**Background**

Builders of humanoid and service robots need a hand that can use objects made for people. We want a five-finger right hand, about human size, sold from stock and bolted to the customer's arm. It is a premium product: cost matters, but after strength and size.

**Goals**

- Twenty joints, ten of them under independent control.
- Payload of 5 kg shared by the five fingertips, and 15 N of force from any one fingertip.
- Open hand to fist in 1.5 s or less.
- The grip stays shut when the arm cuts the power.
- The fingers spread by at least 10° from the middle one. The thumb swings across the palm by at least 90°.
- Touch sensing on all five fingertips.
- A worn finger can be exchanged at the bench without destroying a part.

**Constraints**

- 2,000 hands a year.
- Mass 800 g.
- At most 270 mm long from the wrist end to the middle fingertip, 105 mm across the palm without the thumb, and 75 mm across the wrist.
- Wrist flange, as on our arm adapters: four M3 threads on a 50 mm circle, a 31.5 mm pilot and a 4 mm dowel hole on the same circle.
- Supply 24 V, 72 W at most. Power and CAN come through one four-pole M8 plug in the wrist.
- Leads run inside the digits. No screw heads in the gripping surfaces.
- Indoor use, dry and clean, in short slow strokes with long holds.
- We are a small precision machine shop with hand assembly. Forming tools are bought outside, so each has to serve many pieces or save a lot of machining.

The designer's answer:

**Ten motions, and a grip that stays shut**

Twenty joints share ten controls. I give each finger one bend drive, let the index, ring and little fingers spread, and keep three drives for the thumb: roll, swing and bend. The middle finger stays fixed as the reference. The ten other joints follow through links.

A motor in each outer joint has no room anyway. My shortest gearmotor with a worm in front of it is 45 mm long, and the first finger segment is 36 mm from pivot to pivot. Rigid links push as well as pull, so they need no return spring.

The links raise the torque at the knuckle, because the outer joints move too. With the finger straight, the middle joint turns 1.66 times as fast as the base and the end joint 0.86 times. So 15 N square on the pad asks 15 × (78 + 1.66 × 42 + 0.86 × 16) mm = 2.4 N·m. That is the figure to design for.

Tendons from a winch would keep the fingers light. On a pulley of 8 mm radius, about all that a knuckle this size takes, they would carry 300 N each, stretch, and still need a brake to hold. Planetary gearing alone also lets go without current. A worm holds by itself, at the price of efficiency.

I use a single-start worm of module 0.5 and 6 mm pitch diameter. Its lead angle is 4.8°, so it locks if friction stays above about 0.08. The same worm serves all ten axes, 20,000 a year. It is case-hardened and polished, and runs on phosphor bronze wheels throated to wrap it.

**A motor behind every knuckle**

A 12 × 45 mm gearmotor with 36:1 stands behind each knuckle but the little finger's and turns a 28-tooth sector, 1,008:1 in all. Rated torque is 4.2 mN·m × 1,008 × 0.35 = 1.5 N·m; I count on 1.45, and 2.6 at peak. At peak the worm's thrust is 2.6 N·m / 7 mm = 370 N, so each bend worm stands on a thrust ball bearing of 590 N static capacity. The other axes stay near 250 N, which a bronze bush takes on its face at 25 MPa, where greased CuSn8 bears about 40 at low speed.

For spreading, the motor could stay in the palm and drive across the spread axis. That needs a joint in the drive, so I let the whole finger rock with its motor on one stub. The motors are 19 mm apart and 12 mm thick, which leaves 7 mm. At 12.5° a long motor still clears its neighbour by about 1 mm. At the little finger's 20° it would swing in by more than 10 mm and hit, so that finger gets a 28 mm motor with 100:1. It gives 1.35 N·m rated and the same peak.

The hardest load on the stub comes from a grip on the first segment. There 2.6 N·m at 22 mm makes 118 N, and over 44 mm to the stub that is 5.2 N·m. An 8 mm stub sees 103 MPa at its root, and the hollowed spine that it grows from about 140 MPa. Sideways, 1 kg on a fingertip asks 9.8 N × 101 mm = 1.0 N·m of the spread drive, which has 0.9 rated and 1.5 at peak.

The sector bears on a 4 mm steel key in the first segment, with up to 2.6 N·m / 5.3 mm = 490 N. A cast tongue that fits the same notch would be weaker, so the key is alloy steel, bonded deep into the casting.

**A thumb that turns in the palm**

The thumb sits on a 40 mm disc that rolls in one thin crossed-roller bearing, 15 × 26 × 5 mm. A hinge on the disc gives the swing. A grip in the thumb's bending plane passes only 3 mm from that hinge, so 15 N loads the swing drive with 45 N·mm. Sideways, 1 kg on the tip of the open thumb asks 9.8 N × about 100 mm = 1.0 N·m, against 0.75 rated and 1.2 at peak.

The three bends share one worm at the middle joint, and links carry its motion to the base and the end. The joints turn by 43°, 30° and 45°. The core is only 44 mm long, so it also takes the short motor.

**What is cast and what is cut**

Four equal fingers make 8,000 of each segment a year. That pays for die-casting tools, and A380 aluminium is machined only at joints, slots and holes. The two palm shells are cast as well, in magnesium AZ91D, as aluminium would make the pair 41 g heavier. Cutting one half from a block would turn about 800 g of magnesium into a shell of about 40 g. The foundry also machines them, because the chips burn. Their walls are 1.8 mm at the palm and 1.5 mm at the back.

The thumb's metal segments, the frame and the knuckle bar are milled from 7075, since 2,000 a year of each don't carry a tool. The finger carriers are milled too, despite their number, because I don't trust a casting's pores in the stub. Links are laser-cut from 301 stainless. The pads are moulded silicone, except those on the magnesium palm and the thumb's plastic lid, which are EPDM because the epoxy used there doesn't hold silicone.

Gearmotors, bearings, hardened pins, most bushes, screws and touch arrays are bought. The gearheads are made to order with a threaded nose, so each motor screws into its housing behind its worm.

**Leads, board and bench**

One board lies behind the frame, with a motor bridge for each drive. The 12 V rail is held under 5 A, or 60 W, which leaves 12 W for losses and logic. Each motor has a magnetic encoder. The controller finds each zero by running the driven joint onto a hard stop at low current.

Each tip has an array of 6 × 12 touch cells. Its 0.7 mm lead runs inside the digit and ends in a flat tab that passes every 3 mm hole. The thumb's leads go through the hollow journal of its disc.

Each finger is built complete with its drive. The bar receives its bushes, spread sectors and worms, then the fingers from behind, each held by one M3 screw. Disc and roll drive go into the frame, then bar, wrist plate and board. The palm shell follows, screwed from behind so that the palm stays clean, then the thumb and the back shell.

To exchange a finger I take off the back shell, unclip the thumb's lid, take off its cover, unpin the thumb and lift the palm shell away. The finger then comes out with one screw and two plugs.

**Against the brief**

- Joints and drives: met, twenty and ten.
- 15 N at a fingertip: to be tested. A straight finger asks 2.4 of the 2.6 N·m peak before link friction, and only briefly, as it is above the rated torque. The thumb asks up to about 2.2. Friction and the end joint's spring have to be worked out first; if they take more than the 0.2 N·m left, the bend drive needs a higher peak.
- 5 kg payload: to be tested. A straight finger asks about 1.6 N·m for its kilogram, above rated and below peak; the worm then holds it. A kilogram sideways also asks more than the rated torque of a spread drive, or of the swing drive when the thumb is open. How long the windings stand that has to be calculated.
- Closing time: met by calculation for the fingers, 78° / 61°/s = 1.28 s for the slowest at its no-load speed. Drag may take up to 14% of that speed before the time passes 1.5 s, which a test has to confirm. Met for the thumb too: in a fist it stands before the fingers at 55°, so from right out beside the palm, at 15°, it swings 40° / 63°/s = 0.63 s, and its longest roll takes 60° / 45°/s = 1.33 s. Only the whole swing of 108° takes longer, 1.7 s, and no fist needs that.
- Grip without power: to be tested, as it rests on friction in the worm. If a worm creeps while the arm shakes, up to 5 kg can fall on someone. So the test has to include that shaking, and any drive that creeps needs a brake that closes without current. A finger has room for one behind the short motor, though the little finger may then spread by only 12.5°; the thumb and the palm have to be laid out again round theirs.
- Spread: met, 12.5° for index and ring, 20° for the little finger, which has to lean out before the ring finger can.
- Thumb swing: met, 123° − 15° = 108° when open without roll. It falls to 58° when closed and rolled fully inward, where the controller keeps it off the palm. More would take a hollower palm, where the drives lie.
- Touch sensing: met on all five tips.
- Finger exchange: met, though the thumb has to come off first.
- Mass: missed. Shells 84 g, frame, bar and wrist plate 149 g, palm drives and electronics 117 g, carriers with their drives 169 g, fingers 152 g, and thumb with disc 165 g make about 835 g. The little finger's motor in the other three, with the same peak torque, has to save 3 × (26.5 − 15) g = 34.5 g. Ring and index finger then need outer stops of their own, which have to be worked out: their long motors meet the middle finger's at about 15°, but short ones would let them lean past 30°. That still leaves about 801 g, so the excess, a reserve for leads, paint and the board's components and the weight of any brake must come out of frame, bar and wrist plate, whose strength then has to be worked out again.
- Size: met, at 245 mm long, 94 mm across the palm and 64 mm at the wrist.
- Wrist flange, plug and supply: met for the hole pattern, the plug and the 60 + 12 = 72 W. The flange lies 17 mm inside the collar, so the adapter's end has to fit a 61 mm bore. The diameter of our adapters still has to be checked; if it is larger, the plate must move out to the wrist's end.
- Leads and screws: met in the digits and on the gripping surfaces. About 13 mm of the thumb's leads lie bare below its hinge, a miss until the hinge block gets a guard over them.
- Cost: not costed. I need quotes before release, also to see whether the moulds for the thumb's lid and the pads of thumb and palm pay at 2,000 a year.

The weakest point is the bronze. I estimate about 935 MPa of flank pressure on a bend sector at peak torque. That is well above what handbooks give bronze worm wheels for lasting use, even if the strokes are short and slow. Wear and yield of the teeth have to be worked out, and the sector made larger if they fail; then a life test comes before release. The joints are greased and unsealed, which ties the hand to dry, clean rooms.

I haven't yet put the three short motors with their stops, the guard over the thumb's leads, a lighter frame, bar and wrist plate or any brake into the model that follows. I hold back its release until the complete hand is down to 800 g and its grip has held without power.

design.py (build123d, millimetres) builds the pieces and their assembly, and ends with product, the parts list, where each made piece names the folder of its shop programs. Its other words: bodies: what moves as one, the first standing still; joins: how the copies of a body hold; joints: a tree, each at 0 in the pose drawn; after: joints that move first; flexible: thin and springy; stops: copies that meet at the end of a range; loops: pins that close a linkage; couples: gears, screws, belts and cables; springs: their two ends; cables: drawn only; order: each copy with the way it comes from, and how far; show: about six seconds of the product at work; stands: false if it is held, hung or bolted down; mounted: what a wall, door or bench holds; prop: only held or worked on; part_of: the larger machine; yearly: how many are made in a year; spec: the ratings, loads, sizes and flows of such a product; drives: what moves each axis; tools: tool points with their payload; tolerances: datums, sizes and fits that matter, by piece. Part 1 of 4:

FILE: design.py
"""Five-finger right hand: 20 joints, 10 worm drives, rigid coupling links."""

from bisect import bisect
from collections import defaultdict
from functools import cache
from itertools import accumulate
from math import acos, asin, atan2, copysign, cos, degrees, dist, hypot, pi, radians, sin, sqrt, tan

from build123d import *


# ---------------------------------------------------------------- sizes
# Hardened pins, pressed into reamed holes; they run greased in bushes and link eyes
PIN, AXLE, PRESS, RUN = 2, 3, -0.02, 0.03
PIN_HOLE, PIN_OVER = PIN, 0.01  # the small pins are s6 in H7, 0.004 to 0.020 tight, and go in with medium retaining compound; the axles are m6
PIN_MOUTH, PIN_VENT = 2.3, 1.5  # the lead-in; a pin that has only two cheeks to hold it stops on a shoulder, and is knocked out through the hole in that
JOINT_PIN, THUMB_PIN = 14, 16  # the lengths of those pins
LINK_PIN, PIN_BREAK = 10.5, 0.1  # the length of the pins that carry a link on each end, which is square
FORK_PIN = (2.5, 1.8, 1.15)  # the stepped pins of a fork are shut in between it and the segment's cheeks: head, length of shank and of head
SEAT_FIT, SLIP, LEAD_IN = 0.01, 0.02, 0.3  # how tight a bearing sits in its seat (N7); the play of what slides into place; the chamfer at a seat's mouth
CLAMP = 0.15  # how far a journal ends short of the ring that is clamped on it
PIN_BUSH, AXLE_BUSH, BASE_BUSH, BUSH_CHAMFER = (3, 1.5), (4, 3), (4, 12), 0.15  # outside diameter, length
PITCH = {1.6: 0.35, 2: 0.4, 2.5: 0.45, 3: 0.5, 8: 0.5, 10: 0.5}
CLEAR = {1.6: 1.8, 2: 2.4, 2.5: 2.9, 3: 3.4}
SINK, SINK_ROOM = {2: 4.5, 3: 7}, 0.6  # ISO 10642 heads, and how much wider their counterbores are
DRAFT, CORE_DRAFT, CORE_ROUND = 1.5, 2, 0.8  # the shells and the fingers' segments are die-cast, and machined where they fit: draft outside and inside, radius at a core's end
LEAN = tan(radians(DRAFT))

# Worm drive, with the same worm at all ten axes; z along the worm, the motor below
# The case-hardened, polished worms are run in on throated wheels of hard-drawn phosphor bronze CuSn8, in polyglycol grease.
MODULE, FLANK, BACKLASH = 0.5, 20, 0.02
TOOTH_GAIN, THROAT = 0.15, 1.4  # what a bronze tooth has of the steel thread's thickness; how far to each side its flanks wrap the worm
WORM_D, WORM_TIP, WORM_HALF, WORM_COLLAR, WORM_GROOVE, WORM_JOURNAL = 6, 6.8, 4, 4.7, 0.35 + TOOTH_GAIN, 3
LEAD = pi * MODULE
HELIX = degrees(atan2(MODULE, WORM_D))
DISC_BEARING, THRUST_BEARING = (15, 26, 5), (3, 8, 3.5)  # bore, outside, width
WORM_BUSH, WORM_BUSH_BORE, WORM_BUSH_NOSE, NOSE_BUSH = (7, 2.5), WORM_JOURNAL + 0.01, (0.35, 0.8), (5, 3)  # the first takes thrust on its face, and its tapered nose reaches past the reamer's end
WORM_SHOULDER, END_PLAY = 4.3, 0.04  # the thrust faces above and below the mesh, and the worm's play between them
SHIM = (3.05, 6, 0.3)  # bore, outside, mean thickness; each drive is gauged dry, and gets the shim that leaves it 0.03 to 0.05
WORM_NECK = WORM_SHOULDER - END_PLAY / 2
WORM_END = WORM_SHOULDER + WORM_BUSH[1]
WORM_HEAD = WORM_END - 0.3
SOCKET, SOCKET_DEPTH = 1.5, 2.5
MOTOR_FACE, HOUSING_TOP, SHAFT_GAP = -10.6, 8.6, 0.2  # a gearhead is screwed home on its shoulder
NOSE_END, NOSE_TAP, NOSE_DRILL = -8.6, -7.9, -7.4  # where the nose's thread ends, the tap, and the tap drill
BEND_SEAT, SMALL_SEAT = (10, THRUST_BEARING[1:]), (8, WORM_BUSH)  # nose thread, and what lies at the worm's foot: a grip thrusts a bend worm with up to 370 N, the others take 250 N
NOSE_BUSH_Z, SHAFT_END = -11.2, -16.6  # the floors of the bores in a gearhead
THRUST_ROOM = 0.2  # round the thrust bearing, which finds its own centre
MOTOR_D, ENCODER_D = 12, 9  # the lead lies along the encoder, within the motor's outline, while the unit is screwed in
FINGER_MOTOR, SHORT_MOTOR, SMALL_MOTOR = (12, 14, 28, 3), (12, 10.5, 15.5, 2), (10, 10.5, 15.5, 2)  # gearhead's diameter; lengths of gearhead, motor and encoder; made to order with a threaded nose
GEARMOTORS = {"Gearmotor 12": (FINGER_MOTOR, BEND_SEAT), "Short gearmotor": (SHORT_MOTOR, BEND_SEAT), "Gearmotor 10": (SMALL_MOTOR, SMALL_SEAT)}
BEND_TEETH, SPREAD_TEETH, ROLL_TEETH, SWING_TEETH = 28, 24, 36, 20
BEND_CENTRES, SPREAD_CENTRES, ROLL_CENTRES, SWING_CENTRES = ((WORM_D + MODULE * z) / 2 for z in (BEND_TEETH, SPREAD_TEETH, ROLL_TEETH, SWING_TEETH))
WHEEL_W, SWING_W, WHEEL_BORE = 4.2, 4.8, AXLE  # the bore is reamed H6, a light drive fit on its m6 pin; a notch or a flat carries the torque
BEND_ARC, SPREAD_ARC = (-9.5, 3.5), (-3.5, 2.5)  # the toothed part of each sector, in pitches
BEND_HUB, SPREAD_HUB = 6.2, 5
# Rated and peak N m, degrees a second; gearhead, worm and bearings pass 35% with the long gearmotor, 31% with the short one and 25% elsewhere
FINGER_RATING, SHORT_RATING, SPREAD_RATING, ROLL_RATING, SWING_RATING = (1.45, 2.6, 63), (1.35, 2.6, 61), (0.9, 1.5, 60), (1.35, 2.2, 45), (0.75, 1.2, 63)
PAYLOAD, TIP_FORCE = 5, 15  # kg on the five tips; N on one, at the peak torque

# The torsion spring on each end joint's pin opens the digit, and so keeps its pins and teeth on one flank
SPRING_WIRE, SPRING_R, SPRING_TURNS, SPRING_PITCH = 0.7, 1.7, 7, 0.74
SPRING_ROOM, SPRING_HOLE, SPRING_LEG = 3.1, 1, 6.5  # half width of its pocket; the hole in the thumb's tip, and the leg in it
FINGER_SPRING, THUMB_SPRING = (4.5, 72), (8, 50)

# Shells: z, centre, half width, depth to the palm, depth to the back, fullness of the palm and of the back
PALM_ROWS = [
    (0, 0, 32, 32, 32, 2, 2),
    (28, 0, 32, 32, 32, 2, 2),
    (33, -0.1, 32.8, 31.5, 32, 2.05, 2),
    (39, -0.3, 35.2, 30, 31.8, 2.2, 2.1),
    (46, -0.4, 39, 28, 31.2, 2.6, 2.3),
    (54, -0.5, 42.8, 26, 30.4, 3, 2.5),
    (62, -0.6, 45, 24.6, 29.5, 3.3, 2.7),
    (72, -0.7, 46.3, 23.2, 28.2, 3.6, 2.9),
    (84, -0.8, 46.8, 21.6, 26.3, 3.9, 3.2),
    (100, -0.9, 45.4, 19.6, 23.7, 4.2, 3.7),
    (113, -1, 43.3, 17.9, 21.4, 4.6, 4.5),
    (125, -1, 42.3, 16.5, 20, 5, 5.3),
    (148, -1, 41.6, 14.4, 19, 5, 5.8),
    (162, -1, 41.3, 13.4, 18.7, 5, 5.8),
]
PALM_WALL, BACK_WALL, SHELL_STEP, SHELL_START = 1.8, 1.5, 2, -8
PALM_EDGE_DRAFT, BACK_EDGE_DRAFT = 3, 5
KNUCKLE_EDGE = [(-46, 131.5), (-42, 131.9), (-37, 134.2), (-31, 135), (-23.5, 135.2), (-18, 138.6), (-12, 140.2), (-4, 140.5), (2, 143.7), (8, 145.2), (14, 143.7), (20, 140.6), (28, 140.5), (36, 139.6), (44, 137.4)]
BACK_EDGE = [(-46, 131.5), (-42, 131.9), (-37.5, 134), (-33.5, 141), (-29, 145), (-24, 144), (-19, 143.5), (-15, 148.5), (-10, 152), (-2, 151.5), (3, 155), (8, 157), (13, 155), (18, 151.5), (27, 152), (33, 148.5), (38, 140.5), (44, 136.4)]  # it rises behind each worm's housing
SEAM_Z, SEAM_W, SEAM_DEPTH, SEAM_ENDS = 112.6, 0.4, 0.2, (-38.5, 37)  # on each side, from the parting to the pad
COLLAR_SEAT, COLLAR_HOLE, COLLAR_HOLES_Z, COLLAR_HOLES, COLLAR_TAP = 61, 2.2, 20, 6, 6  # set screws stand out of the wrist plate into the holes, as pegs
SHELL_SCREWS, BACK_SCREWS = [(-33, 101.5), (32.6, 101.5)], [(-33.5, 84), (31.5, 84)]  # the palm shell's come from behind, through frame and knuckle bar
COLLAR_CORE, PALM_BOSS_DRAFT, BACK_BOSS_DRAFT = 60.2, 10, 30  # the collar as cast
SHELL_BOSS, SHELL_TAP, SHELL_SCREW_SEAT, BACK_SEAT, BACK_SINK = 5, 3.7, (4.2, 1.5), 18.8, 21.2
PALM_PAD = [(-26.5, 44.8), (-19.4, 46.6), (-15.7, 52), (-14.5, 61), (-12.6, 73), (-8.3, 83.5), (-0.8, 93), (9, 97), (24, 97.4), (33, 100), (36.3, 107), (36.2, 118), (33, 127), (23, 133.5), (8, 136), (-10, 132), (-25, 126), (-34, 121.3), (-37.3, 116), (-39, 108), (-40.6, 96), (-41.5, 82), (-40.5, 67), (-37.7, 54), (-33, 46.8)]
PAD_SUNK, PAD_PROUD, PAD_BORDER, PAD_GAP = 0.6, 0.6, 1.8, 0.4
RIB_PITCH, RIB_GAP, RIB_DEPTH, PAD_DRAFT = 1.2, 0.5, 0.3, 3.5
NOSE_RIBS, NOSE_FAN = (9, 6.5, 2.6), (3, -7)  # the ribs fan out over a tip's nose: count, pitch and gap in degrees; their centre, from the pad's toe

# Thumb disc, about its centre; y as in the hand
DISC_X, DISC_Z, DISC_D, DISC_GAP = 15, 60, 40, 0.6
DISC_FACE, DISC_PLATE, DISC_BACK, DISC_EDGE = -13.8, -11.4, -2, 1.2
FUNNEL_RIM, FUNNEL_R, FUNNEL_LIFT = -14.8, 34, (2, 5)  # how far the funnel reaches, and its shift toward the thumb and the fingers
DISC_ROOM = (47, -13.5, 2.5)  # behind the rim, for the swing motor: diameter, y, shift toward the little finger
VALLEY, VALLEY_DEPTH, VALLEY_FLANK = (40, 69, 22, 30), 0.44, 0.55  # where the thumb lies out beside the palm: x, z, half width, half height; shares of the palm's depth and of its own radius
DISC_RELIEF, DISC_SKIRT = (5.5, -11, -9), (4, -7.4)  # the same on the disc: from x, from z, floor; and its thicker side: from x, back
HINGE_X, HINGE_Y, HINGE_R = -2.5, -15.5, 3
LUG_Z, EAR_Z = (2.55, 8.75), (8.9, 12.4)
LUG_RAMP, LUG_BLEND, CHANNEL_FLOOR, CHANNEL_W = 10, 8, -12.2, 7.6
LEAD_SLOT = (-6.6, 2.2, -17.8, -12.8)  # x0, x1, z0, z1
DISC_BLOCK, DISC_SHOULDER, DISC_BORE, DISC_BORE_FLOOR = (7.6, 9.5), 18, 8, -3
DISC_LEAD_HOLE = (5, -3.2, -3.5)  # diameter, y, the z where it ends
DISC_TAP, DISC_DOWEL = 5, 4  # depths
DISC_JOURNAL = (DISC_BEARING[0] + SEAT_FIT, DISC_BEARING[2] - CLAMP)
ROLL_Y, ROLL_HUB, ROLL_BORE, ROLL_SPIGOT, ROLL_PCD = 11.1, 16.4, 6, 1.5, 11.5
ROLL_SEAT = ROLL_Y - DISC_BEARING[2]
RETAINER, RETAINER_PCD = (39, 22.5, 1.5), 31.5
ROLL_LUG, ROLL_PIN = (17.5, 2), 10  # the stop: reach and half width of the disc's lug, length of the frame's pin
SWING_HEEL = (4.6, 6.1)  # the stop: from and to, along the disc's face from the hinge

KNUCKLE_PITCH, MIDDLE_X, MIDDLE_Z, KNUCKLE_DROP = 19, 8, 153.5, 5
FINGERS = {
    "little": dict(step=-2, spread=7, spread_range=20, bend=30.3, short=True),  # it spreads furthest, and the thumb's short gearmotor then clears its neighbour's
    "ring": dict(step=-1, spread=4.5, spread_range=12.5, bend=33),
    "middle": dict(step=0, spread=0, spread_range=0, bend=30.8),
    "index": dict(step=1, spread=6, spread_range=12.5, bend=32.5),
}
BEND_RANGE = 78

# Finger: x across, y toward the back, z along; each pin from the pivot before it
PIP, DIP = (0.5, 36), (3.2, 25.8)
KNUCKLE_PIN, MIDDLE_PIN, FIRST_PIN, TIP_PIN = (4.2, 4.8), (-3.9, 3.3), (2.7, 1.5), (-6.4, 2.7)
SLOT, PLATE, FORK, CHEEK, FINGER = 2.25, 4.1, 5.2, 5.35, 7.5  # half widths of the layers at a knuckle
LINK_T, LINK_EYE, FORK_EYE, LINK_W = 1, 1.9, 2.1, 2.8
TIP_LINK_T, TIP_LINK_SLOT, TIP_LINK_KNEE = 2, 1.35, (2.4, -2.9)
STUB_Z, STUB_D, STUB_FLATS, STUB_FILLET, STUB_TAP = -22, 8, 6.5, 1, 7  # a grip on the first pad bends the stub with up to 5.2 N m
FLATS_BAND, FLATS_PLAY = 0.01, 0.04  # plus or minus, on each flat of a stub and of the broached holes that it slides into; the play that four such flats need
SPINE, SPINE_HALF, SPINE_ROOT, CRADLE = (0.2, 6.5), 6, -7.6, MOTOR_D + 0.4  # its face and back, half width, top, and its hollow round the motor
FORK_FRONT, FORK_BOSS = -8.5, (12, -4.6)  # the boss round the worm's foot: diameter, top
FORK_SLOTS = [(-8.7, 12, 4.4), (0, 12, 5.5), (-7.6, 6.2, 7.8)]  # from z, to z, floor
FORK_BROW, FORK_DOME = [(-2.4, 6, 3), (-4, 2, 1.6), (FORK_FRONT, 1.2, 1.5)], 3.6
FORK_RELIEF = [(-10, -2.5), (-6.6, -2.5), (-6.6, -12), (-3.3, -12), (-3.3, 2.6, 1.5), (6.9, 2.6, 1.6), (6.9, 10), (-10, 10)]
TONGUE, TONGUE_END, ROOF, POCKET_STEP = (-7.4, -3.2), -2, 9.4, 17  # a straight finger's roof lands on its carrier, while the outer joints still have a gap
KEY_D, KEY_Y, KEY_FLAT, KEY_TOP, KEY_WALL = 4, -3.6, 6.5, 17.1, 1.3  # the steel key that a finger's sector bears on with up to 490 N, deep in the fork's window; where its flat ends, and the wall behind its hole
KEY_STEP = (-2, 18.4, 1.55)  # the step in the first segment's pocket that holds the key: face, top, and the radius of the corners that the links run in
FIRST_SECTION, MIDDLE_SECTION = (-8, 10.7, 4, 5.5, 0), (-5, 10.2, 3.5, 5.5, 2)  # palm, back, their corner radii, and the parting
FIRST_POCKET, KNUCKLE_BOSS = (-6, 8.6, 2.1), [(10.6, 7.2), (9.2, 7.9), (0, 8.3)]  # the boss is a flat dome: diameter and height
FIRST_SIDE = [(0, 0, 5.5), (10.8, 9.6), (10.8, 35.5), (7.1, 37.2, -1.5), (1.3, 36.3, 4.3), (-5.6, 31, -2.3), (-8.6, 27.7), (-8.6, ROOF + 0.05), (-7.1, ROOF - 1.55, -1.5)]
MIDDLE_EAR = 2.1
MIDDLE_SIDE = [(0, 0, 1.95), (2.8, 1.75, -1.3), (4.5, 0), (10.3, 0), (10.3, 25.4), (7.9, 26.9, -1.5), (*DIP, 3.3), (-1.3, 22.7, -1.6), (-5.1, 21.1), (-5.1, 6.5), (*MIDDLE_PIN, 1)]
MIDDLE_ROOT_STEP = [(-8, -6), (12, -6), (12, 0), (6.9, 1.7, -1.7), (0, 0, 5.35), (*MIDDLE_PIN, 2.3), (-8, 5.8)]
MIDDLE_END_STEP = [(-6, 21), (*DIP, 2.85), (7.6, 23.7, -1.7), (12, 25.4), (12, 32), (-6, 32)]
MIDDLE_TONGUE, MIDDLE_FLOOR, MIDDLE_SPRING_ROOM = 5, 7.5, 20.4
MIDDLE_CORE = ((2.8, -2.9, 4.1, 1.5), 29.6, 5)  # cored from the end joint: half width, palm, back and corner radius; from z, to z
FINGER_PAD_PROUD = 0.4
FIRST_PAD, MIDDLE_PAD = (16.6, 27.3, -1), (7.5, 20.3, 1)  # from, to, how far round the sides
FIRST_WRAP = (FINGER, FIRST_SECTION, FIRST_PAD, PAD_SUNK, FINGER_PAD_PROUD)
MIDDLE_WRAP = (FINGER, MIDDLE_SECTION, MIDDLE_PAD, PAD_SUNK, FINGER_PAD_PROUD)
# Tips and thumb cover: z, half width, palm, back; then the rounded share of the height at the palm and at the back, the fullness of each, and the share by which the back narrows
TIP_ROWS = ((-3, 7.5, -9.8, 7.1), (4, 7.35, -9.55, 6.8), (10, 7.2, -9.3, 6.4), (16, 6.95, -8.6, 6), (22, 6.5, -6.9, 5.6), (25.5, 5.9, -5, 5.2), (28, 4.8, -2.6, 4.7), (29.1, 3.6, -0.8, 3.9), (29.5, 2.4, 0.4, 3.1))
TIP_FORM = (0.48, 0.34, 2.3, 4.5, 0.25)
TIP_SIDE = [(0, 0, 2.6), (4, -1.5, -1.5), (8, 0), (8, 31), (-11, 31), (-11, 1.9)]
TIP_SEAT, TIP_POCKET, TIP_LINK_ROOM = [(-11, 6), (-3.4, 9), (0.6, 26), (2.9, 29.8)], (-4.6, 4.7, 3.7), 5.2  # the pad's heel, the flat for the touch array, and its curl round the nose
TIP_HOLLOW = [(-3.5, 5, -4.45, 4.6), (3.7, 4.75, -4.2, 4.35), (9.5, 4.55, -1.7, 4.15), (19.5, 4.2, 0.55, 3.8)]  # cored from the root: z, half width, palm, back
TIP_SPOT, TIP_WALL = (3, 4.5), 4.3  # the spot face for the link's pin: diameter, x; where the spring's leg meets the hollow's back
SEAT_RADII = (2.5, 8)
TIP_PIN_END, TOUCH, TOUCH_START = -4.3, (9.6, 14.4, 0.6), 1.3
TOUCH_CHIP, CHIP_ROOM = (4, 0.9, -2), (2.9, 3.2)  # the scanning chip behind the cells: size, height, place; half width and floor of its pocket
# A touch lead runs behind the spring, beside the link's slot, and through a guide to its loop in the first segment; each way passes its 2.5 mm tab
TOUCH_HOLE, TOUCH_BORE = 3, 2.7
TIP_LEAD, LEAD_HOLE_END, MIDDLE_LEAD, MIDDLE_LEAD_END, GUIDE_Z = (0, 2.6), 17, (3.5, 6.5), 22, 27

# Thumb: x toward its cap, y away from the swing hinge, z along
SWING, SWING_RANGE, ROLL_RANGE = 55, (15, 125), (-25, 40)  # swing from the palm's plane; roll toward the little finger
THUMB_OFFSET, THUMB_BASE = 3, (21.8, -2.5)
THUMB_LEAN, THUMB_MIDDLE, THUMB_END = -40, 9.3, 30.7
THUMB_RANGE = (-20, 23)
# The controller keeps the swing between these angles, by bend and then by roll, and goes in straight lines between them; the thumb then stays 0.4 off the palm shell.
SWING_LIMITS = {
    THUMB_RANGE[0]: {ROLL_RANGE[0]: (21, 125), -10: SWING_RANGE, 0: (15, 123), 10: (15, 121), 25: (29, 118), ROLL_RANGE[1]: (31, 116)},
    0: {ROLL_RANGE[0]: (22, 123), -10: (15, 122), 0: (15, 120), 10: (27, 118), 25: (36, 115), ROLL_RANGE[1]: (36, 113)},
    THUMB_RANGE[1]: {ROLL_RANGE[0]: (25, 116), -10: (25, 115), 0: (37, 113), 10: (43, 111), 25: (43, 106), ROLL_RANGE[1]: (44, 102)},
}
CORE_PIVOT, CORE_LINK_PIN, THUMB_IP = (9.1, -43), (1.5, -46.1), (0, 38.6)
CAP_PIN, THUMB_TIP_PIN = (4.5, -3.5), (-5, 3)
THUMB_LINK_KNEES = (32, 1.5), (31, -0.9)
WEB, BLOCK_BACK, BLOCK_LEAD_HOLE = 3.2, 5.5, (TOUCH_HOLE, (2.5, 9.5))
BLOCK_SIDE = [(-4, -EAR_Z[1]), (12, -EAR_Z[1], 1), (14, -5.9, 2), (25.2, -5.9, 3.39), (25.2, 0.9, 3.39), (13, 2.4, 3), (BLOCK_BACK, 6, 3), (BLOCK_BACK, EAR_Z[1], 1), (-4, EAR_Z[1])]
BLOCK_PLAN = [(0, 0, HINGE_R), (HINGE_R, WEB), (THUMB_OFFSET + PLATE, 9.5), (THUMB_OFFSET + PLATE, 26), (THUMB_OFFSET - PLATE, 26), (THUMB_OFFSET - PLATE, 8)]
BLOCK_NECK = (-2.4, WEB)
RAIL, COVER_SCREWS = (6.2, 8.6), [(14.85, -8.8), (1.9, -41)]
CORE_RELIEF = [(-10, MOTOR_FACE), (6.3, MOTOR_FACE), (6.3, -5.4), (7.9, -3.8, 1.6), (7.9, WORM_END), (17, WORM_END), (17, 10), (-10, 10)]
RAIL_SIDE = [(*CORE_PIVOT, 3.4), (12.5, -5), (8.2, -5), (4.2, -11, -4), (4, -18), (1, -35, -3), (*COVER_SCREWS[1], 2.3)]
CORE_EAR, CORE_TAP = (16.3, -7, 6.3), 2.4  # back, top, half width
CORE_HORN = (9.4, 11.6, 3)  # the open thumb's stop: from y, to y, half width
THUMB_PLUG, THUMB_PLUG_AT = (4.5, 7, 12), (-2.6, -4.5, -23.5)  # joins the thumb's leads to the pair that runs through the disc
COVER_ROWS = ((-51.5, 8.4, 3, 9.4), (-50, 10.2, 0.4, 11.9), (-46, 11.3, -3.4, 14.9), (-40, 11.8, -8.6, 17.4), (-34, 12, -11.6, 18.3), (-24, 12.1, -12.2, 18.4), (-10, 11.9, -11.9, 17.9), (0, 11.4, -10.6, 17.4), (6.5, 11, -9, 17), (8.6, 10.5, -8.2, 16.5), (9.8, 9.6, -7.2, 15.6), (10.3, 8.4, -6, 14.3))
COVER_FORM = (0.3, 0.2, 2.4, 4, 0.06)
COVER_OPENING = [(-15, -1.3), (-9.6, -3, -1.4), (0, 0, 8.4), (11.9, 7.3, -3), (12.5, 12), (-15, 12)]
COVER_POCKETS = [  # from the palm side: half width, from z, to z, floor
    (10.5, -27.9, -19.1, 9),
    (RAIL[1] + 0.03, -48.2, -40, 11.4),
    (RAIL[1] + 0.03, -47.3, -2, 12.55),
    (CORE_EAR[2] + 0.03, -56, 0, 11.4),
    (CORE_EAR[2] + 0.03, -39.6, -5, 16.35),
    (FORK + 0.2, -10, 8.8, 15.4),
    (CORE_HORN[2] + 0.2, 0, 14, 13.2),
]
COVER_SEATS, COVER_BORE = (7.5, 9.9), 3.8
COVER_TAIL = (18.5, 0.5, COVER_BORE)  # the upper screws' recesses run out over the back as cones: y of the axis, x of the point, diameter at the seat
COVER_PAD, COVER_RIBS = [(-15, -37.7), (-1.8, -36.9, 4), (0, -14.5, 8), (-8.8, -3.9, 1), (-15, -3.5)], 42
LID_DRAFT, CLIP_TAPER = 0.7, 3
LID_WALL, LID_BAND, LID_GAP, LID_RIB = 1.3, (-2.2, -14), 0.1, (1.3, 7.5)  # the lid under that pad: the band that shows beside the cap, from y and z; thickness and pitch of the plug's two ribs
CLIP, CLIP_Z, CLIP_ROOT, CLIP_NOTCH, CLIP_WINDOW = (5, 1, 0.5), -23.5, (-8.3, -1.4), (5, 8.2, 0.8), 3  # its clips: width, thickness, barb; their roots, and their notches in the core's rails: from y, to y, depth
THUMB_W, THUMB_CAP, CAP_PLUG, CAP_RELIEF = 8.6, (16, 10.6), (7, 1.5), (6.45, 0.5)
THUMB_SECTIONS = {-9: (-8.3, 12.6, 4, 4.5), 44: (-8.3, 7.9, 4, 4.5)}
THUMB_POCKET, THUMB_EAR = (-7.1, 6.9, 2.1), 6.9
THUMB_SIDE = [(0, 0, 7.5), (7.4, 10.8, -2), (11.5, 13), (11.5, 41.8), (4, 41.3, -1.5), (*THUMB_IP, 3.3), (-4.9, 35.2, -1.6), (-9, 32.8), (-9, ROOF), (-8.6, ROOF - 1.5, -1.5)]
THUMB_END_STEP = [(-10, 33.2), (-4.6, 35.2, 2), (*THUMB_IP, 3.9), (5.9, 38.5, -1.7), (12, 41.9), (12, 46), (-10, 46)]
THUMB_PAD = (19.5, 32.4, -3.2)
THUMB_WRAP = (THUMB_W, THUMB_SECTIONS[-9], THUMB_PAD, 0, PAD_SUNK + PAD_PROUD)
THUMB_TIP_ROWS = ((-4, 8.6, -8, 8.4), (4, 8.6, -9.2, 8.5), (9, 8.6, -9.9, 8.5), (16, 8.4, -8.4, 8.4), (22, 7.6, -4.9, 8.1), (25.5, 6.2, -1.6, 7.5), (27.6, 4.2, 1.3, 6.7), (28.6, 1.6, 3.4, 5.6))
THUMB_TIP_FORM = (0.42, 0.28, 2.4, 2.4, 0)
THUMB_TIP_SIDE = [(0, 0, 3.6), (5.2, -0.6, -1.5), (9.5, 1.3), (9.5, 30), (-11, 30), (-11, 6.5), (-5, 2.6, 2.4)]
THUMB_TIP_SEAT, THUMB_TIP_SLOT = [(-11, 5.8), (-2.6, 12), (2.9, 28.6)], (7.05, 5.7, 5.3)  # outer half width, reach to the back, depth
THUMB_SPRING_ROOM = 2.8  # round the pin

# Knuckle bar, palm frame, wrist plate and board
BAR_T, SPREAD_Y, BAR_EYE = 11.5, -6, 8.2
JOURNAL, JOURNAL_FLANGE, SPREAD_BUSH, BAR_SHOULDER = 10, 11.8, (12, 2.5), 10.6
SLEEVE_MOUTH, SLEEVE_FLANGE, CAP_FLANGE, CAP_FLOOR, FLOAT = 0.7, 0.7, 1, 2, 0.05  # a chamfer, three thicknesses, and the play under each flange
SECTOR_FACES = (SPREAD_Y + WHEEL_W / 2, SPREAD_Y - WHEEL_W / 2)
BUSH_FACE, CAP_FACE = SPINE[0] - SLEEVE_FLANGE - FLOAT, -BAR_T - FLOAT - CAP_FLANGE
STUB_STEP, STUB_END = SECTOR_FACES[0] + CLAMP, CAP_FACE + CAP_FLOOR + CLAMP  # where its flats begin, and its end
BAR_SLOTS, BAR_SLOT, BAR_SLOT_END = [(5.7, SPREAD_HUB + 0.1), (1, 6.4)], 2.3, 7.6  # outward reach and floor: the first cradles a sector's hub until its stub is in; half width; inward reach
BAR_LUG = (3.2, 4, 3.5)  # the spread's stop: width, start above the pivot, height
BAR_FOOT, BAR_TAB, BAR_MIDDLE_TAB = 98.5, 107, 102
BAR_SCREWS, BAR_DOWELS, BAR_SEAT = [(-32, 111), (8, 111), (29, 111)], [(-11.5, 111), (8, 105.5)], -4.5
FRAME_T, FRAME_BOSS, POST, POST_TOP = 3.5, (36, 6), 5.2, 17.6
POST_TAP, FOOT_TAP, BAR_COUNTERBORE, WHEEL_ROOM = 6.5, 5.5, 5, 19.6
WRIST_Z, WRIST_D, WRIST_PILOT, WRIST_PCD = (17, 23), 60.9, (31.5, 3), 50  # the maker's own flange, for each arm's adapter: a pilot, four M3 threads and a dowel hole
WRIST_DOWEL = 4
PLUG = 8  # the wrist plug's panel thread, M8 x 0.5
FOOT, FOOT_SCREWS = (12.5, 24.5, 14.5, 31.5), [(side * x, y) for side in (-1, 1) for x, y in ((20.5, 4.5), (17, 11))]
FRAME_SIDES, FRAME_TOP, RIB_W, RIB_TOP = ((-40, 60), (37, 52)), 114.5, 3, 13  # x of each edge and the z where it turns toward its foot; a rib runs along each
FRAME_OUTLINE = [(-FOOT[1], WRIST_Z[1]), (-10, WRIST_Z[1]), (-10, 37, 5), (10, 37, 5), (10, WRIST_Z[1]), (FOOT[1], WRIST_Z[1]), (FOOT[1], FOOT[3]), (*FRAME_SIDES[1], 8), (FRAME_SIDES[1][0], FRAME_TOP, 2), (FRAME_SIDES[0][0], FRAME_TOP, 2), (*FRAME_SIDES[0], 8), (-FOOT[1], FOOT[3])]
FRAME_WINDOWS = [(-33, -5, 60, 78), (-23, -6, 43, 56), (-19.5, 17.5, 81.5, 101), (-31, -23, 89, 98), (21, 29, 89, 98)]  # x0, x1, z0, z1
MOTOR_GROOVE, MOTOR_GAP = (3.5, 0.8), 6.3  # half width and depth of a spread motor's way; half width of the roll motor's, through the rib
FRONT_RIB = (9, 78)  # bridges that gap: height, end
BOARD_T, BOARD_HOLES = 1.2, [(-14, 35), (14, 35), (-25, 84), (23, 84)]
BOARD_OUTLINE = [(-18.5, 31, 2), (17.5, 31, 2), (27, 49, 2), (27, 91, 4), (-21, 91, 1), (-23.5, 87.5, 1), (-29, 87.5, 2), (-29, 49, 2)]
TOP_SOCKETS, TOUCH_SOCKETS = (-1, 91, 9.9), (-1, 78, 8)  # middle x, z of the mouths, pitch
SIDE_SOCKETS, SOCKET_Y, SUPPLY_SOCKET = (-29, 27, 76, 10), POST_TOP + 2.7, (0, 36)  # x of both edges, z of the first, pitch
MOTOR_LEAD, TOUCH_LEAD, SUPPLY_LEAD, TAB_Y = 1.5, 0.7, 3, POST_TOP + BOARD_T + 0.6
# Sleeves line the leads' holes: bore, outside, length; a touch lead slides in those of nylon
NYLON_SLEEVES = {"tip": (TOUCH_BORE, TOUCH_HOLE, 10), "middle": (TOUCH_BORE, TOUCH_HOLE, 20), "guide": (3, 4, 6), "block": (TOUCH_BORE, TOUCH_HOLE, 16)}
SLEEVES = {**NYLON_SLEEVES, "disc": (4, DISC_LEAD_HOLE[0], 5), "wheel": (5, ROLL_BORE, 10)}

BALL_D, BALL_SEAM, BALL_AT, BALL_TURN, BALL_WAY = 67, (3, 0.5), (15, -44.5, 150), (-30, 60, 130), (-0.8, -0.4, -0.45)


# ---------------------------------------------------------------- sketches and bodies
def across(x):
    """The plane of side outlines (y, z) at x; it faces +x."""
    return Plane.YZ.offset(x)


def front(y):
    """The plane of front outlines (x, z) at y; it faces the palm."""
    return Plane.XZ.offset(-y)


def behind(y):
    """The plane at y that faces the back; its points are (z, x)."""
    return Plane.ZX.offset(y)


def swapped(points):
    return [(z, x) for x, z in points]


def level(z):
    return Plane.XY.offset(z)


def turned(point, angle):
    a = radians(angle)
    return point[0] * cos(a) - point[1] * sin(a), point[0] * sin(a) + point[1] * cos(a)


def plus(a, b, times=1):
    return tuple(p + times * q for p, q in zip(a, b))


def circle_of(d, count, first=0):
    return [turned((d / 2, 0), first + 360 / count * k) for k in range(count)]


def joined(runs, plane):
    """A face bounded by points and arcs (start, middle, end), with straight lines between them."""
    edges = []
    for run, after in zip(runs, runs[1:] + runs[:1]):
        if len(run) == 3 and dist(run[0], run[2]) > 1e-6:
            edges.append(Edge.make_three_point_arc(*run))
        if dist(run[-1], after[0]) > 1e-6:
            edges.append(Edge.make_line(run[-1], after[0]))
    face = Face(Wire(edges))
    return plane * (face if face.normal_at().Z > 0 else -face)


def outline(corners, plane=Plane.XY):
    """A polygon; a corner (u, v, r) is rounded."""
    runs = []
    for before, corner, after in zip(corners[-1:] + corners[:-1], corners, corners[1:] + corners[:1]):
        at = Vector(corner[:2])
        if len(corner) == 2:
            runs.append([corner])
            continue
        a, b = ((Vector(p[:2]) - at).normalized() for p in (before, after))
        half, r = radians(a.get_angle(b)) / 2, corner[2]
        runs.append([tuple(at + v)[:2] for v in (a * (r / tan(half)), (a + b).normalized() * (r / sin(half) - r), b * (r / tan(half)))])
    return joined(runs, plane)


def belt(wheels, plane=Plane.XY):
    """The outline that runs anticlockwise through points (u, v) and round circles (u, v, r); a negative r is a hollow."""
    wheels = [(*w, 0)[:3] for w in wheels]
    ways = [atan2(b[1] - a[1], b[0] - a[0]) - asin((b[2] - a[2]) / dist(a[:2], b[:2])) for a, b in zip(wheels, wheels[1:] + wheels[:1])]
    runs = []
    for (u, v, r), come, go in zip(wheels, ways[-1:] + ways[:-1], ways):
        sweep = (go - come) % (2 * pi) if r > 0 else -((come - go) % (2 * pi))
        runs.append([(u + r * sin(come + sweep * k), v - r * cos(come + sweep * k)) for k in (0, 0.5, 1)] if r else [(u, v)])
    return joined(runs, plane)


def oblong(u0, u1, v0, v1, plane=Plane.XY, r=0, r1=None):
    """A rectangle, its corners rounded by r at v0 and r1 at v1."""
    low, high = ((k,) if k else () for k in (r, r if r1 is None else r1))
    return outline([(u0, v0, *low), (u1, v0, *low), (u1, v1, *high), (u0, v1, *high)], plane)


def rounds(d, centres, plane=Plane.XY):
    return Sketch([plane * Face(Wire.make_circle(d / 2, Plane((*at, 0)))) for at in centres])


def hexagon(flats, plane=Plane.XY):
    """Its flats face along v."""
    return outline(circle_of(flats / cos(pi / 6), 6), plane)


def spun(corners, plane=Plane.XY, centres=((0, 0),)):
    """Solids of revolution about the plane's normal, through corners (diameter, height)."""
    solid = Solid.revolve(outline([(d / 2, *rest) for d, *rest in corners], Plane.XZ), 360, Axis.Z)
    return [plane.location * Pos(*at) * solid for at in centres]


def stepped(steps, plane, centres=((0, 0),)):
    """Holes that go into the plane in steps of (diameter, depth)."""
    tops = [0] + [depth for _, depth in steps]
    return spun([(0, 0), *[p for (d, depth), top in zip(steps, tops) for p in ((d, -top), (d, -depth))], (0, -tops[-1])], plane, centres)


def lead_in(d, plane, centres=((0, 0),)):
    return spun([(0, 0), (d + 2 * LEAD_IN, 0), (0, -d / 2 - LEAD_IN)], plane, centres)


def pin_mouths(x, centres):
    """Lead-ins of small pins that come from the side that x lies on."""
    return [cone if x > 0 else cone.mirror(Plane.YZ) for cone in lead_in(PIN_MOUTH - 2 * LEAD_IN, across(abs(x)), centres)]


def pin_seat(x, centre, length):
    """Right across a digit from its side at x; the shoulder at the far end centres the pin."""
    (hole,) = stepped([(PIN_HOLE, abs(x) + length / 2), (PIN_VENT, 2 * abs(x) + 1)], across(abs(x)), [centre])
    return hole if x > 0 else hole.mirror(Plane.YZ)


def stub_section(plane, play=0.0):
    """Round, with a flat to each side along u."""
    half = (STUB_FLATS - play) / 2
    return rounds(STUB_D - play, [(0, 0)], plane) & oblong(-half, half, -STUB_D, STUB_D, plane)


def tapped(d, depth, plane, centres=((0, 0),)):
    return stepped([(d, depth), (d - PITCH[d], depth + 2 * PITCH[d])], plane, centres)


def reamed(d, depth, plane, centres=((0, 0),)):
    """Blind holes, with what the drill leaves beyond the reamer."""
    return stepped([(d, depth), (round(d - 0.2, 1), depth + 0.5)], plane, centres)


def sunk(d, plane, centres, depth, above=0):
    """Clearance holes for countersunk screws whose heads lie in the plane; above: the depth of a counterbore over them."""
    return spun([(0, above), *[(SINK[d] + SINK_ROOM, above), (SINK[d] + SINK_ROOM, 0)] * bool(above), (SINK[d], 0), (CLEAR[d], (CLEAR[d] - SINK[d]) / 2), (CLEAR[d], -depth), (0, -depth)], plane, centres)


def between(rows, at):
    """The row at a place, on curves that pass through the given rows and never overshoot them."""
    rates = [[(v - u) / (b[0] - a[0]) for u, v in zip(a, b)] for a, b in zip(rows, rows[1:])]
    slopes = [rates[0], *([2 * p * q / (p + q) if p * q > 0 else 0 for p, q in zip(a, b)] for a, b in zip(rates, rates[1:])), rates[-1]]
    k = min(max(bisect([r[0] for r in rows], at) - 1, 0), len(rows) - 2)
    h = rows[k + 1][0] - rows[k][0]
    t = (at - rows[k][0]) / h
    return [(1 + 2 * t) * (1 - t) ** 2 * a + t * (1 - t) ** 2 * h * p + t * t * (3 - 2 * t) * b + t * t * (t - 1) * h * q for a, b, p, q in zip(rows[k], rows[k + 1], slopes[k], slopes[k + 1])]


def arch(half, high, n, count, lean=0.0):
    """Evenly spaced points (u, v) over a half oval, from u = half to -half; n: 2 an ellipse, 5 nearly square; lean: how far its flanks slope in, for each unit of height."""
    fine = [(copysign((half - lean * v) * abs(cos(t)) ** (2 / n), cos(t)), v) for t in (pi * k / 1200 for k in range(1201)) for v in [high * abs(round(sin(t), 12)) ** (2 / n)]]
    run = [0, *accumulate(dist(a, b) for a, b in zip(fine, fine[1:]))]
    spots = [(bisect(run, s := run[-1] * k / count) - 1, s) for k in range(1, count)]
    return [fine[0], *(plus(fine[i], plus(fine[i + 1], fine[i], -1), (s - run[i]) / (run[i + 1] - run[i])) for i, s in spots), fine[-1]]


def bow(points, way, lean=0.0):
    """A spline that leaves its first point along way and comes back against it; both ends lean toward each other."""
    step, inward = dist(points[0], points[1]), (Vector(points[-1]) - Vector(points[0])).normalized() * lean
    return Edge.make_spline(points, [(inward + Vector(way) * sense).normalized() * step for sense in (1, -1)], parameters=list(range(len(points))), scale=False)


@cache
def hull(rows, form, grow=0.0, count=20):
    """A smooth body along z with flat sides, a rounded palm and a back with two shoulders; grow thickens it all round."""
    steps = [0, *accumulate(hypot(b[0] - a[0], 1.5 * max(abs(v - u) for u, v in zip(a[1:], b[1:]))) for a, b in zip(rows, rows[1:]))]
    rows, wires, (palm_share, back_share, palm_full, back_full, narrowing) = [(s, *row) for s, row in zip(steps, rows)], [], form
    for k in range(count):
        _, z, half, y0, y1 = between(rows, steps[-1] * k / (count - 1))
        low, high = y0 + palm_share * (y1 - y0), y1 - back_share * (y1 - y0)
        lean = narrowing * half / (y1 - high)
        palm = [(u, low - v, z) for u, v in arch(half + grow, low - y0 + grow, palm_full, 12)]
        back = [(-u, high + v, z) for u, v in arch(half + grow, y1 - high + grow, back_full, 20, lean)]
        wires.append(Wire([bow(palm, (0, -1, 0)), Edge.make_line(palm[-1], back[0]), bow(back, (0, 1, 0), lean), Edge.make_line(back[-1], palm[0])]))
    return Solid.make_loft(wires)


def palm_point(x, y, z):
    """Draws the palm's surface back into the funnel round the thumb disc, and into the valley beside it."""
    dx, dz, inner = x - DISC_X, z - DISC_Z, DISC_D / 2 + DISC_GAP
    r = max(hypot(dx, dz), 1)
    share = min((r - inner) / (FUNNEL_R + (FUNNEL_LIFT[0] * dx + FUNNEL_LIFT[1] * dz) / r - inner), 1)
    kept = 1 - (1 - share) ** 2 if share > 0 else share / (0.5 - 6 * share)
    proud = FUNNEL_RIM - y
    y += (1 - kept) * (proud + hypot(proud, 1.5) - 1.5 ** 2 / 30) / 2 * min(-y / 8, 1)
    down = min(max((1 - hypot((x - VALLEY[0]) / VALLEY[2], (z - VALLEY[1]) / VALLEY[3])) / VALLEY_FLANK, 0), 1)
    return x, y * (1 - VALLEY_DEPTH * down * down * (3 - 2 * down)), z


def shell_lean(full):
    """A shell's sides have draft where they are flat; the round collar needs none."""
    return LEAN * min(full - 2, 1)


@cache
def palm_section(z, side):
    _, centre, half, palm, back, full_palm, full_back = between(PALM_ROWS, z)
    if side > 0:
        return [(centre + u, v, z) for u, v in arch(half, back, full_back, 24, shell_lean(full_back))]
    return [palm_point(centre + u, -v, z) for u, v in arch(half, palm, full_palm, 40, shell_lean(full_palm))]


@cache
def palm_body(side, grow=0.0, past=0.0):
    """The palm's (side -1) or the back's (+1) half of the hand, grown along its normals; past: how far it runs over the parting."""
    wires = []
    for z in range(SHELL_START, PALM_ROWS[-1][0] + 1, SHELL_STEP):
        lean = shell_lean(between(PALM_ROWS, z)[5 + (side > 0)])
        below, row, above = ([Vector(p) for p in palm_section(z + dz, side)] for dz in (-1, 0, 1))
        points = []
        for k, p in enumerate(row):
            along = row[k + 1] - row[k - 1] if 0 < k < len(row) - 1 else Vector(0, side if k == 0 else -side, 0)
            out = Vector(along.Y, -along.X, 0).normalized() * side
            points.append(tuple(p + out * grow * hypot(1, (above[k] - below[k]).dot(out) / 2)))
        corners = [points[-1], *[(p[0], -side * past, z) for p in (points[-1], points[0]) if past], points[0]]
        wires.append(Wire([bow(points, (0, side, 0), lean), *(Edge.make_line(a, b) for a, b in zip(corners, corners[1:]))]))
    return Solid.make_loft(wires)


def pad_outline(plane, inset=0.0):
    """The palm pad's L, drawn in by inset."""
    edge = Edge.make_spline(PALM_PAD, periodic=True)
    if inset:
        edge = Edge.make_spline([edge.position_at(k / 60) + Vector(0, 0, inset).cross(edge.tangent_at(k / 60)) for k in range(60)], periodic=True)
    return plane * Face(Wire([edge]))


def rib_gaps(start, end, reach, plane):
    """The gaps between a pad's ribs, as strips along u, from v = start to end."""
    count = int((end - start - RIB_GAP) / RIB_PITCH) + 1
    first = (start + end - (count - 1) * RIB_PITCH - RIB_GAP) / 2
    return [oblong(-reach, reach, first + k * RIB_PITCH, first + k * RIB_PITCH + RIB_GAP, plane) for k in range(count)]


def throat_rise(z):
    """How much shallower a wheel's gaps are at z than in the middle."""
    return hypot(WORM_TIP / 2, min(abs(z), THROAT)) - WORM_TIP / 2


def toothed(teeth, width):
    """A worm wheel's rim about z, one tooth on x. Its right-hand involute teeth wrap the worm in a throat; their tips run straight"""
    pitch, flank = MODULE * teeth / 2, radians(FLANK)
    base, tip, root = pitch * cos(flank), pitch + MODULE, pitch - 1.25 * MODULE
    involute = lambda r: tan(a := acos(min(base / r, 1))) - a

    def flank_point(middle, way, r, z):
        to_worm, wrapped = pitch + WORM_D / 2 - r, max(-THROAT, min(z, THROAT))
        half = (LEAD / 2 + TOOTH_GAIN - BACKLASH) / 2 + (hypot(to_worm, wrapped) - to_worm) * tan(flank)
        along = MODULE / 2 * atan2(wrapped, to_worm) + (z - wrapped) * tan(radians(HELIX))
        return *turned((r, 0), middle + degrees((along + way * half) / pitch + way * (involute(pitch) - involute(r)))), z

    def section(z):
        edges, radii = [], [tip - (tip - root - throat_rise(z)) * k / 4 for k in range(4, -1, -1)]
        for middle in (360 * k / teeth for k in range(teeth)):
            rise, fall = ([flank_point(middle, way, r, z) for r in radii] for way in (-1, 1))
            edges += [Edge.make_spline(rise), Edge.make_line(rise[-1], fall[-1]), Edge.make_spline(fall[::-1]), Edge.make_line(fall[0], flank_point(middle + 360 / teeth, -1, radii[0], z))]
        return Wire(edges)

    low, *throat, high = map(section, (-width / 2, -THROAT, 0, THROAT, width / 2))
    return Solid.make_loft(throat).fuse(Solid.make_loft([low, throat[0]], ruled=True), Solid.make_loft([throat[-1], high], ruled=True), glue=True)


def sector(teeth, arc, hub, plane):
    """What stays of a wheel: its hub, and the teeth between two gaps."""
    first, last = (360 / teeth * k for k in arc)
    reach, tool = MODULE * teeth / 2 + 4 * MODULE, 1.55
    lean = degrees(asin(tool / (centre := hub + tool + 0.05)))
    rim = [turned((reach, 0), first + (last - first) * k / 6) for k in range(7)]
    return belt([(0, 0, hub), (*turned((centre, 0), first - lean), -tool), *rim, (*turned((centre, 0), last + lean), -tool)], plane)

def worm_bore(place, seat=SMALL_SEAT):
    """The gearhead's thread, the room for a thrust bearing and the bushes' seat, for a worm at place."""
    (nose, (foot, _)), bush = seat, WORM_BUSH[0]
    steps = [(nose, NOSE_TAP), (nose - PITCH[nose], NOSE_DRILL), *[(foot + THRUST_ROOM, THRUST_ROOM - WORM_SHOULDER - SHIM[2])] * (foot > bush), (bush, WORM_END - 0.5), (bush - 0.2, WORM_END)]
    mouth = Plane(place * Pos(0, 0, MOTOR_FACE) * Rot(180, 0, 0))
    return stepped([(d, z - MOTOR_FACE) for d, z in steps], mouth) + lead_in(nose, mouth)


def nose_face(seat):
    """Where a gearhead's nose bears, along its worm."""
    return -WORM_SHOULDER - SHIM[2] - seat[1][1]


def motor_tail(size):
    return MOTOR_FACE - sum(size[1:])


def both_sides(face, depth):
    """A side outline pushed outward by depth, and its mirror image."""
    solid = Solid.extrude(face, (depth, 0, 0))
    return [solid, solid.mirror(Plane.YZ)]


def through(face):
    """A side outline at x = 0, run right across a digit."""
    return Pos(-15, 0, 0) * Solid.extrude(face, (30, 0, 0))


def cross_holes(d, centres):
    return [through(face) for face in rounds(d, centres, across(0)).faces()]


def finger_section(half, sizes, z, grow=0.0):
    """Where the sizes end in a parting, the sides have draft from there."""
    palm, back, palm_r, back_r, *parting = sizes
    side = [(half + grow - sum(LEAN * abs(y - at) for at in parting), y, *r) for y, *r in ((palm - grow, palm_r + grow), *zip(parting), (back + grow, back_r + grow))]
    return outline([*side, *[(-x, *rest) for x, *rest in side[::-1]]], level(z))


def cored(sections):
    """A core along z through rectangles (z, half width, palm, back, corner radius)."""
    return Solid.make_loft([oblong(-half, half, palm, back, level(z), r).outer_wire() for z, half, palm, back, r in sections], ruled=True)


def drafted_core(size, start, end):
    """It has that size at z = start, and narrows toward its rounded end."""
    (half, palm, back, r), less = size, abs(end - start) * tan(radians(CORE_DRAFT))
    core = cored([(start, *size), (end, half - less, palm + less, back - less, r)])
    return core.fillet(CORE_ROUND, core.edges().filter_by_position(Axis.Z, end - 0.01, end + 0.01))


def pad_zone(pad):
    """Where a wrapped pad lies, seen from the side; its ends lean for the mould."""
    start, end, reach = pad
    near, far = ((y - FIRST_SECTION[0]) * tan(radians(PAD_DRAFT)) for y in (-14, reach))
    return outline([(-14, start + near), (reach, start + far, 1.6), (reach, end - far, 1.6), (-14, end - near)], across(0))


def seat_zone(seat):
    """Where a tip pad lies, seen from the side."""
    heel, *knees, toe = seat
    beyond = plus(toe, plus(toe, knees[-1], -1), 0.2)
    return outline([heel, *[(*knee, r) for knee, r in zip(knees, SEAT_RADII)], beyond, (heel[0], beyond[1])], across(0))


def touch_place(seat):
    """The middle of the touch array's underside on a tip's seat, z out of the seat."""
    _, knee, toe, *_ = seat
    slope = degrees(atan2(toe[0] - knee[0], toe[1] - knee[1]))
    return Pos(0, *knee) * Rot(90 - slope, 0, 0) * Pos(0, TOUCH_START + TOUCH[1] / 2, 0)


def chip_pocket(seat):
    """Sunk from the palm side behind the touch array, down to its lead's hole."""
    (_, _, z), (half, floor) = spot(touch_place(seat), 0, TOUCH_CHIP[2], 0), CHIP_ROOM
    return Solid.extrude(oblong(-half, half, z - half, z + half, front(floor), 1.55), (0, -10, 0))


# ---------------------------------------------------------------- skeleton
def follow(ground, pivot, pin, angle):
    """Crossed four-bar: how far the next segment turns about pivot when this one turns by angle past its ground pin."""
    length, r = dist(ground, plus(pivot, pin)), hypot(*pin)
    start, now = (plus(turned(ground, -a), pivot, -1) for a in (0, angle))
    hand = copysign(1, start[0] * pin[1] - start[1] * pin[0])
    opening = acos((hypot(*now) ** 2 + r * r - length ** 2) / (2 * hypot(*now) * r))
    return (degrees(atan2(now[1], now[0]) + hand * opening - atan2(pin[1], pin[0])) + 180) % 360 - 180


def joint(pivot, angle=0.0):
    return Pos(0, *pivot) * Rot(angle, 0, 0)


def spot(place, *point):
    return [round(v, 4) for v in (place * Pos(*point)).position]


def way(place, *direction):
    return [round(v, 6) for v in (place * Pos(*direction)).position - place.position]


def link_place(segment, start, end):
    """A link's frame: x from the pin at start toward the pin at end, z across the segment."""
    return Plane(start.position, end.position - start.position, way(segment, 1, 0, 0)).location


def pivot_of(name):
    step = FINGERS[name]["step"]
    return MIDDLE_X + KNUCKLE_PITCH * step, MIDDLE_Z + STUB_Z - KNUCKLE_DROP * abs(step)


def outward(name):
    return copysign(1, FINGERS[name]["step"])


def leg_lean(leg, wall):
    """How far a spring's leg leans toward the back, with its end on a wall at that y."""
    return degrees(asin((wall - SPRING_WIRE / 2) / hypot(leg, SPRING_R)) - atan2(SPRING_R, leg))


def finger_frames(name):
    (x, z), bend = pivot_of(name), FINGERS[name]["bend"]
    carrier = Pos(x, 0, z) * Rot(0, outward(name) * FINGERS[name]["spread"], 0) * Pos(0, 0, -STUB_Z)
    curl = follow(KNUCKLE_PIN, PIP, MIDDLE_PIN, bend)
    middle = carrier * Rot(bend, 0, 0) * joint(PIP, curl)
    return carrier, carrier * Rot(bend, 0, 0), middle, middle * joint(DIP, follow(FIRST_PIN, DIP, TIP_PIN, curl))


SPREADING = [name for name, finger in FINGERS.items() if finger["spread_range"]]
SPREAD_WORMS = [Pos(pivot_of(name)[0] - outward(name) * SPREAD_CENTRES, SPREAD_Y, pivot_of(name)[1]) for name in SPREADING]
ROLL_WORM = Pos(DISC_X, ROLL_Y, DISC_Z - ROLL_CENTRES) * Rot(0, 90, 0)
SWING_WORM = Pos(HINGE_X, HINGE_Y + SWING_CENTRES, 0) * Rot(0, 90, 0)
BEND_WORM = Pos(0, BEND_CENTRES, 0)
BLOCK_PIN = plus(THUMB_BASE, turned(plus(CORE_LINK_PIN, CORE_PIVOT, -1), THUMB_LEAN))
DISC = Pos(DISC_X, 0, DISC_Z)
BLOCK = DISC * Pos(HINGE_X, HINGE_Y, 0) * Rot(0, 0, -90 - SWING)
BLOCK_ARM = BLOCK * Pos(THUMB_OFFSET, 0, 0)
CORE = BLOCK_ARM * joint(THUMB_BASE, THUMB_LEAN) * joint(plus((0, 0), CORE_PIVOT, -1))
THUMB = CORE * Rot(THUMB_MIDDLE, 0, 0)
THUMB_TIP = THUMB * joint(THUMB_IP, THUMB_END)
BASE_LINK = dist(KNUCKLE_PIN, plus(PIP, MIDDLE_PIN))
TIP_LINK = dist(FIRST_PIN, plus(DIP, TIP_PIN))
THUMB_BASE_LINK = dist(CORE_LINK_PIN, turned(CAP_PIN, THUMB_MIDDLE))
THUMB_TIP_LINK = dist(turned(KNUCKLE_PIN, -THUMB_MIDDLE), plus(THUMB_IP, turned(THUMB_TIP_PIN, THUMB_END)))
ROLL_SCREWS, ROLL_DOWEL = circle_of(ROLL_PCD, 4, 45)[:3], circle_of(ROLL_PCD, 4, 45)[3:]
RETAINER_SCREWS = circle_of(RETAINER_PCD, 3, 90)
ROLL_STOP = turned((RETAINER_PCD / 2, 0), ROLL_RANGE[1] + degrees(asin((2 * ROLL_LUG[1] + PIN) / RETAINER_PCD)))
SPRING_HALF = SPRING_TURNS * SPRING_PITCH / 2
SPRING_SEAT = (SPRING_HALF, SPRING_R - (SPRING_HOLE - SPRING_WIRE) / 2)  # in the thumb's tip, the leg bears on the back of this hole
SPRING_HOLE_END = SPRING_LEG + 0.5
FINGER_END = follow(FIRST_PIN, DIP, TIP_PIN, follow(KNUCKLE_PIN, PIP, MIDDLE_PIN, FINGERS["little"]["bend"]))
SPRINGS = {"Finger spring": (*FINGER_SPRING, MIDDLE_FLOOR - DIP[0], FINGER_END - leg_lean(SPRING_LEG, TIP_WALL)), "Thumb spring": (*THUMB_SPRING, THUMB_POCKET[1] - THUMB_IP[0], THUMB_END)}
GUIDE_AT = plus((CHEEK - FIRST_POCKET[2], FIRST_POCKET[1] - FIRST_POCKET[2]), turned((FIRST_POCKET[2] - SLEEVES["guide"][1] / 2, 0), 45))  # in a corner of the pocket
BOARD = Plane((0, POST_TOP, 0), (-1, 0, 0), (0, 1, 0)).location
COLLAR_PLACES = [Rot(0, 0, 360 / COLLAR_HOLES * k) * Pos(0, 0, COLLAR_HOLES_Z) * Plane.XZ.location for k in range(COLLAR_HOLES)]
CUT, KEEP = Mode.SUBTRACT, Mode.INTERSECT


# ---------------------------------------------------------------- palm
@cache
def shell_room(side):
    """What the die's core forms of the palm's (-1) or the back's half: all its inside but the screw bosses."""
    wall, screws, seat, draft = (BACK_WALL, BACK_SCREWS, BACK_SEAT, BACK_BOSS_DRAFT) if side > 0 else (PALM_WALL, SHELL_SCREWS, -BAR_T, PALM_BOSS_DRAFT)
    (d, y, shift), collar = DISC_ROOM, WRIST_Z[1] + 0.1
    with BuildPart() as room:
        add(palm_body(side, -wall, 1))
        add(spun([(COLLAR_CORE, SHELL_START - 1), (80, SHELL_START - 1), (80, collar + 4), (COLLAR_SEAT + 1, collar + 4), (COLLAR_CORE, collar)]), mode=CUT)
        add(spun([(0, 0), (SHELL_BOSS, 0), (SHELL_BOSS + 20 * tan(radians(draft)), -side * 10), (0, -side * 10)], front(seat), screws), mode=CUT)
        if side < 0:
            add(spun([(0, 0), (d, 0), (d + 1, -8), (0, -8)], front(y), [(DISC_X - shift, DISC_Z)])[0] & Solid.extrude(oblong(-20, DISC_X + 6, 30, 90, front(0)), (-1, -20, 0)))
    return room.part


def above_shell(side):
    """What lies beyond a shell's wavy knuckle edge, which has draft."""
    points, draft = (BACK_EDGE, BACK_EDGE_DRAFT) if side > 0 else (KNUCKLE_EDGE, PALM_EDGE_DRAFT)
    corners, slant = [points[-1], (60, points[-1][1]), (60, 170), (-60, 170), (-60, points[0][1]), points[0]], Vector(0, side, -tan(radians(draft)))
    above = front(0) * Face(Wire([Edge.make_spline(points), *(Edge.make_line(a, b) for a, b in zip(corners, corners[1:]))]))
    return Pos(slant * -2) * Solid.extrude(above, slant * 40)


@cache
def shell_skin(side, start=0.0):
    """What its cavity forms: the half of the hand, solid, from z = start to the knuckle edge."""
    with BuildPart() as skin:
        add(palm_body(side))
        add(above_shell(side), mode=CUT)
        extrude(outline([(-side, start), (side * 40, start * (1 - 40 / 44)), (side * 40, -20), (-side, -20)], across(0)), 50, both=True, mode=CUT)
        if side < 0:
            add(palm_recess(), mode=CUT)
            add(spun([(0, 0), (DISC_D + 2 * DISC_GAP, 0), (DISC_D + 2 * DISC_GAP + 1.4, 20), (0, 20)], front(DISC_SKIRT[1] + 2), [(DISC_X, DISC_Z)]), mode=CUT)
            for edge in (-1, 1):
                extrude(seam(edge), SEAM_W / 2, both=True, mode=CUT)
    return skin.part


def shell_blank(side):
    """The casting, with its collar bored and drilled."""
    with BuildPart() as shell:
        add(shell_skin(side))
        add(shell_room(side), mode=CUT)
        extrude(rounds(COLLAR_SEAT, [(0, 0)], level(WRIST_Z[1] + 0.1)), -30, mode=CUT)
        for place in COLLAR_PLACES:
            add(stepped([(COLLAR_HOLE, 6)], Plane(place).offset(COLLAR_SEAT / 2 + 3)), mode=CUT)
    return shell.part


@cache
def palm_recess():
    with BuildPart() as recess:
        extrude(pad_outline(front(-5), -PAD_GAP), 30)
        add(palm_body(-1, -PAD_SUNK), mode=CUT)
    return recess.part
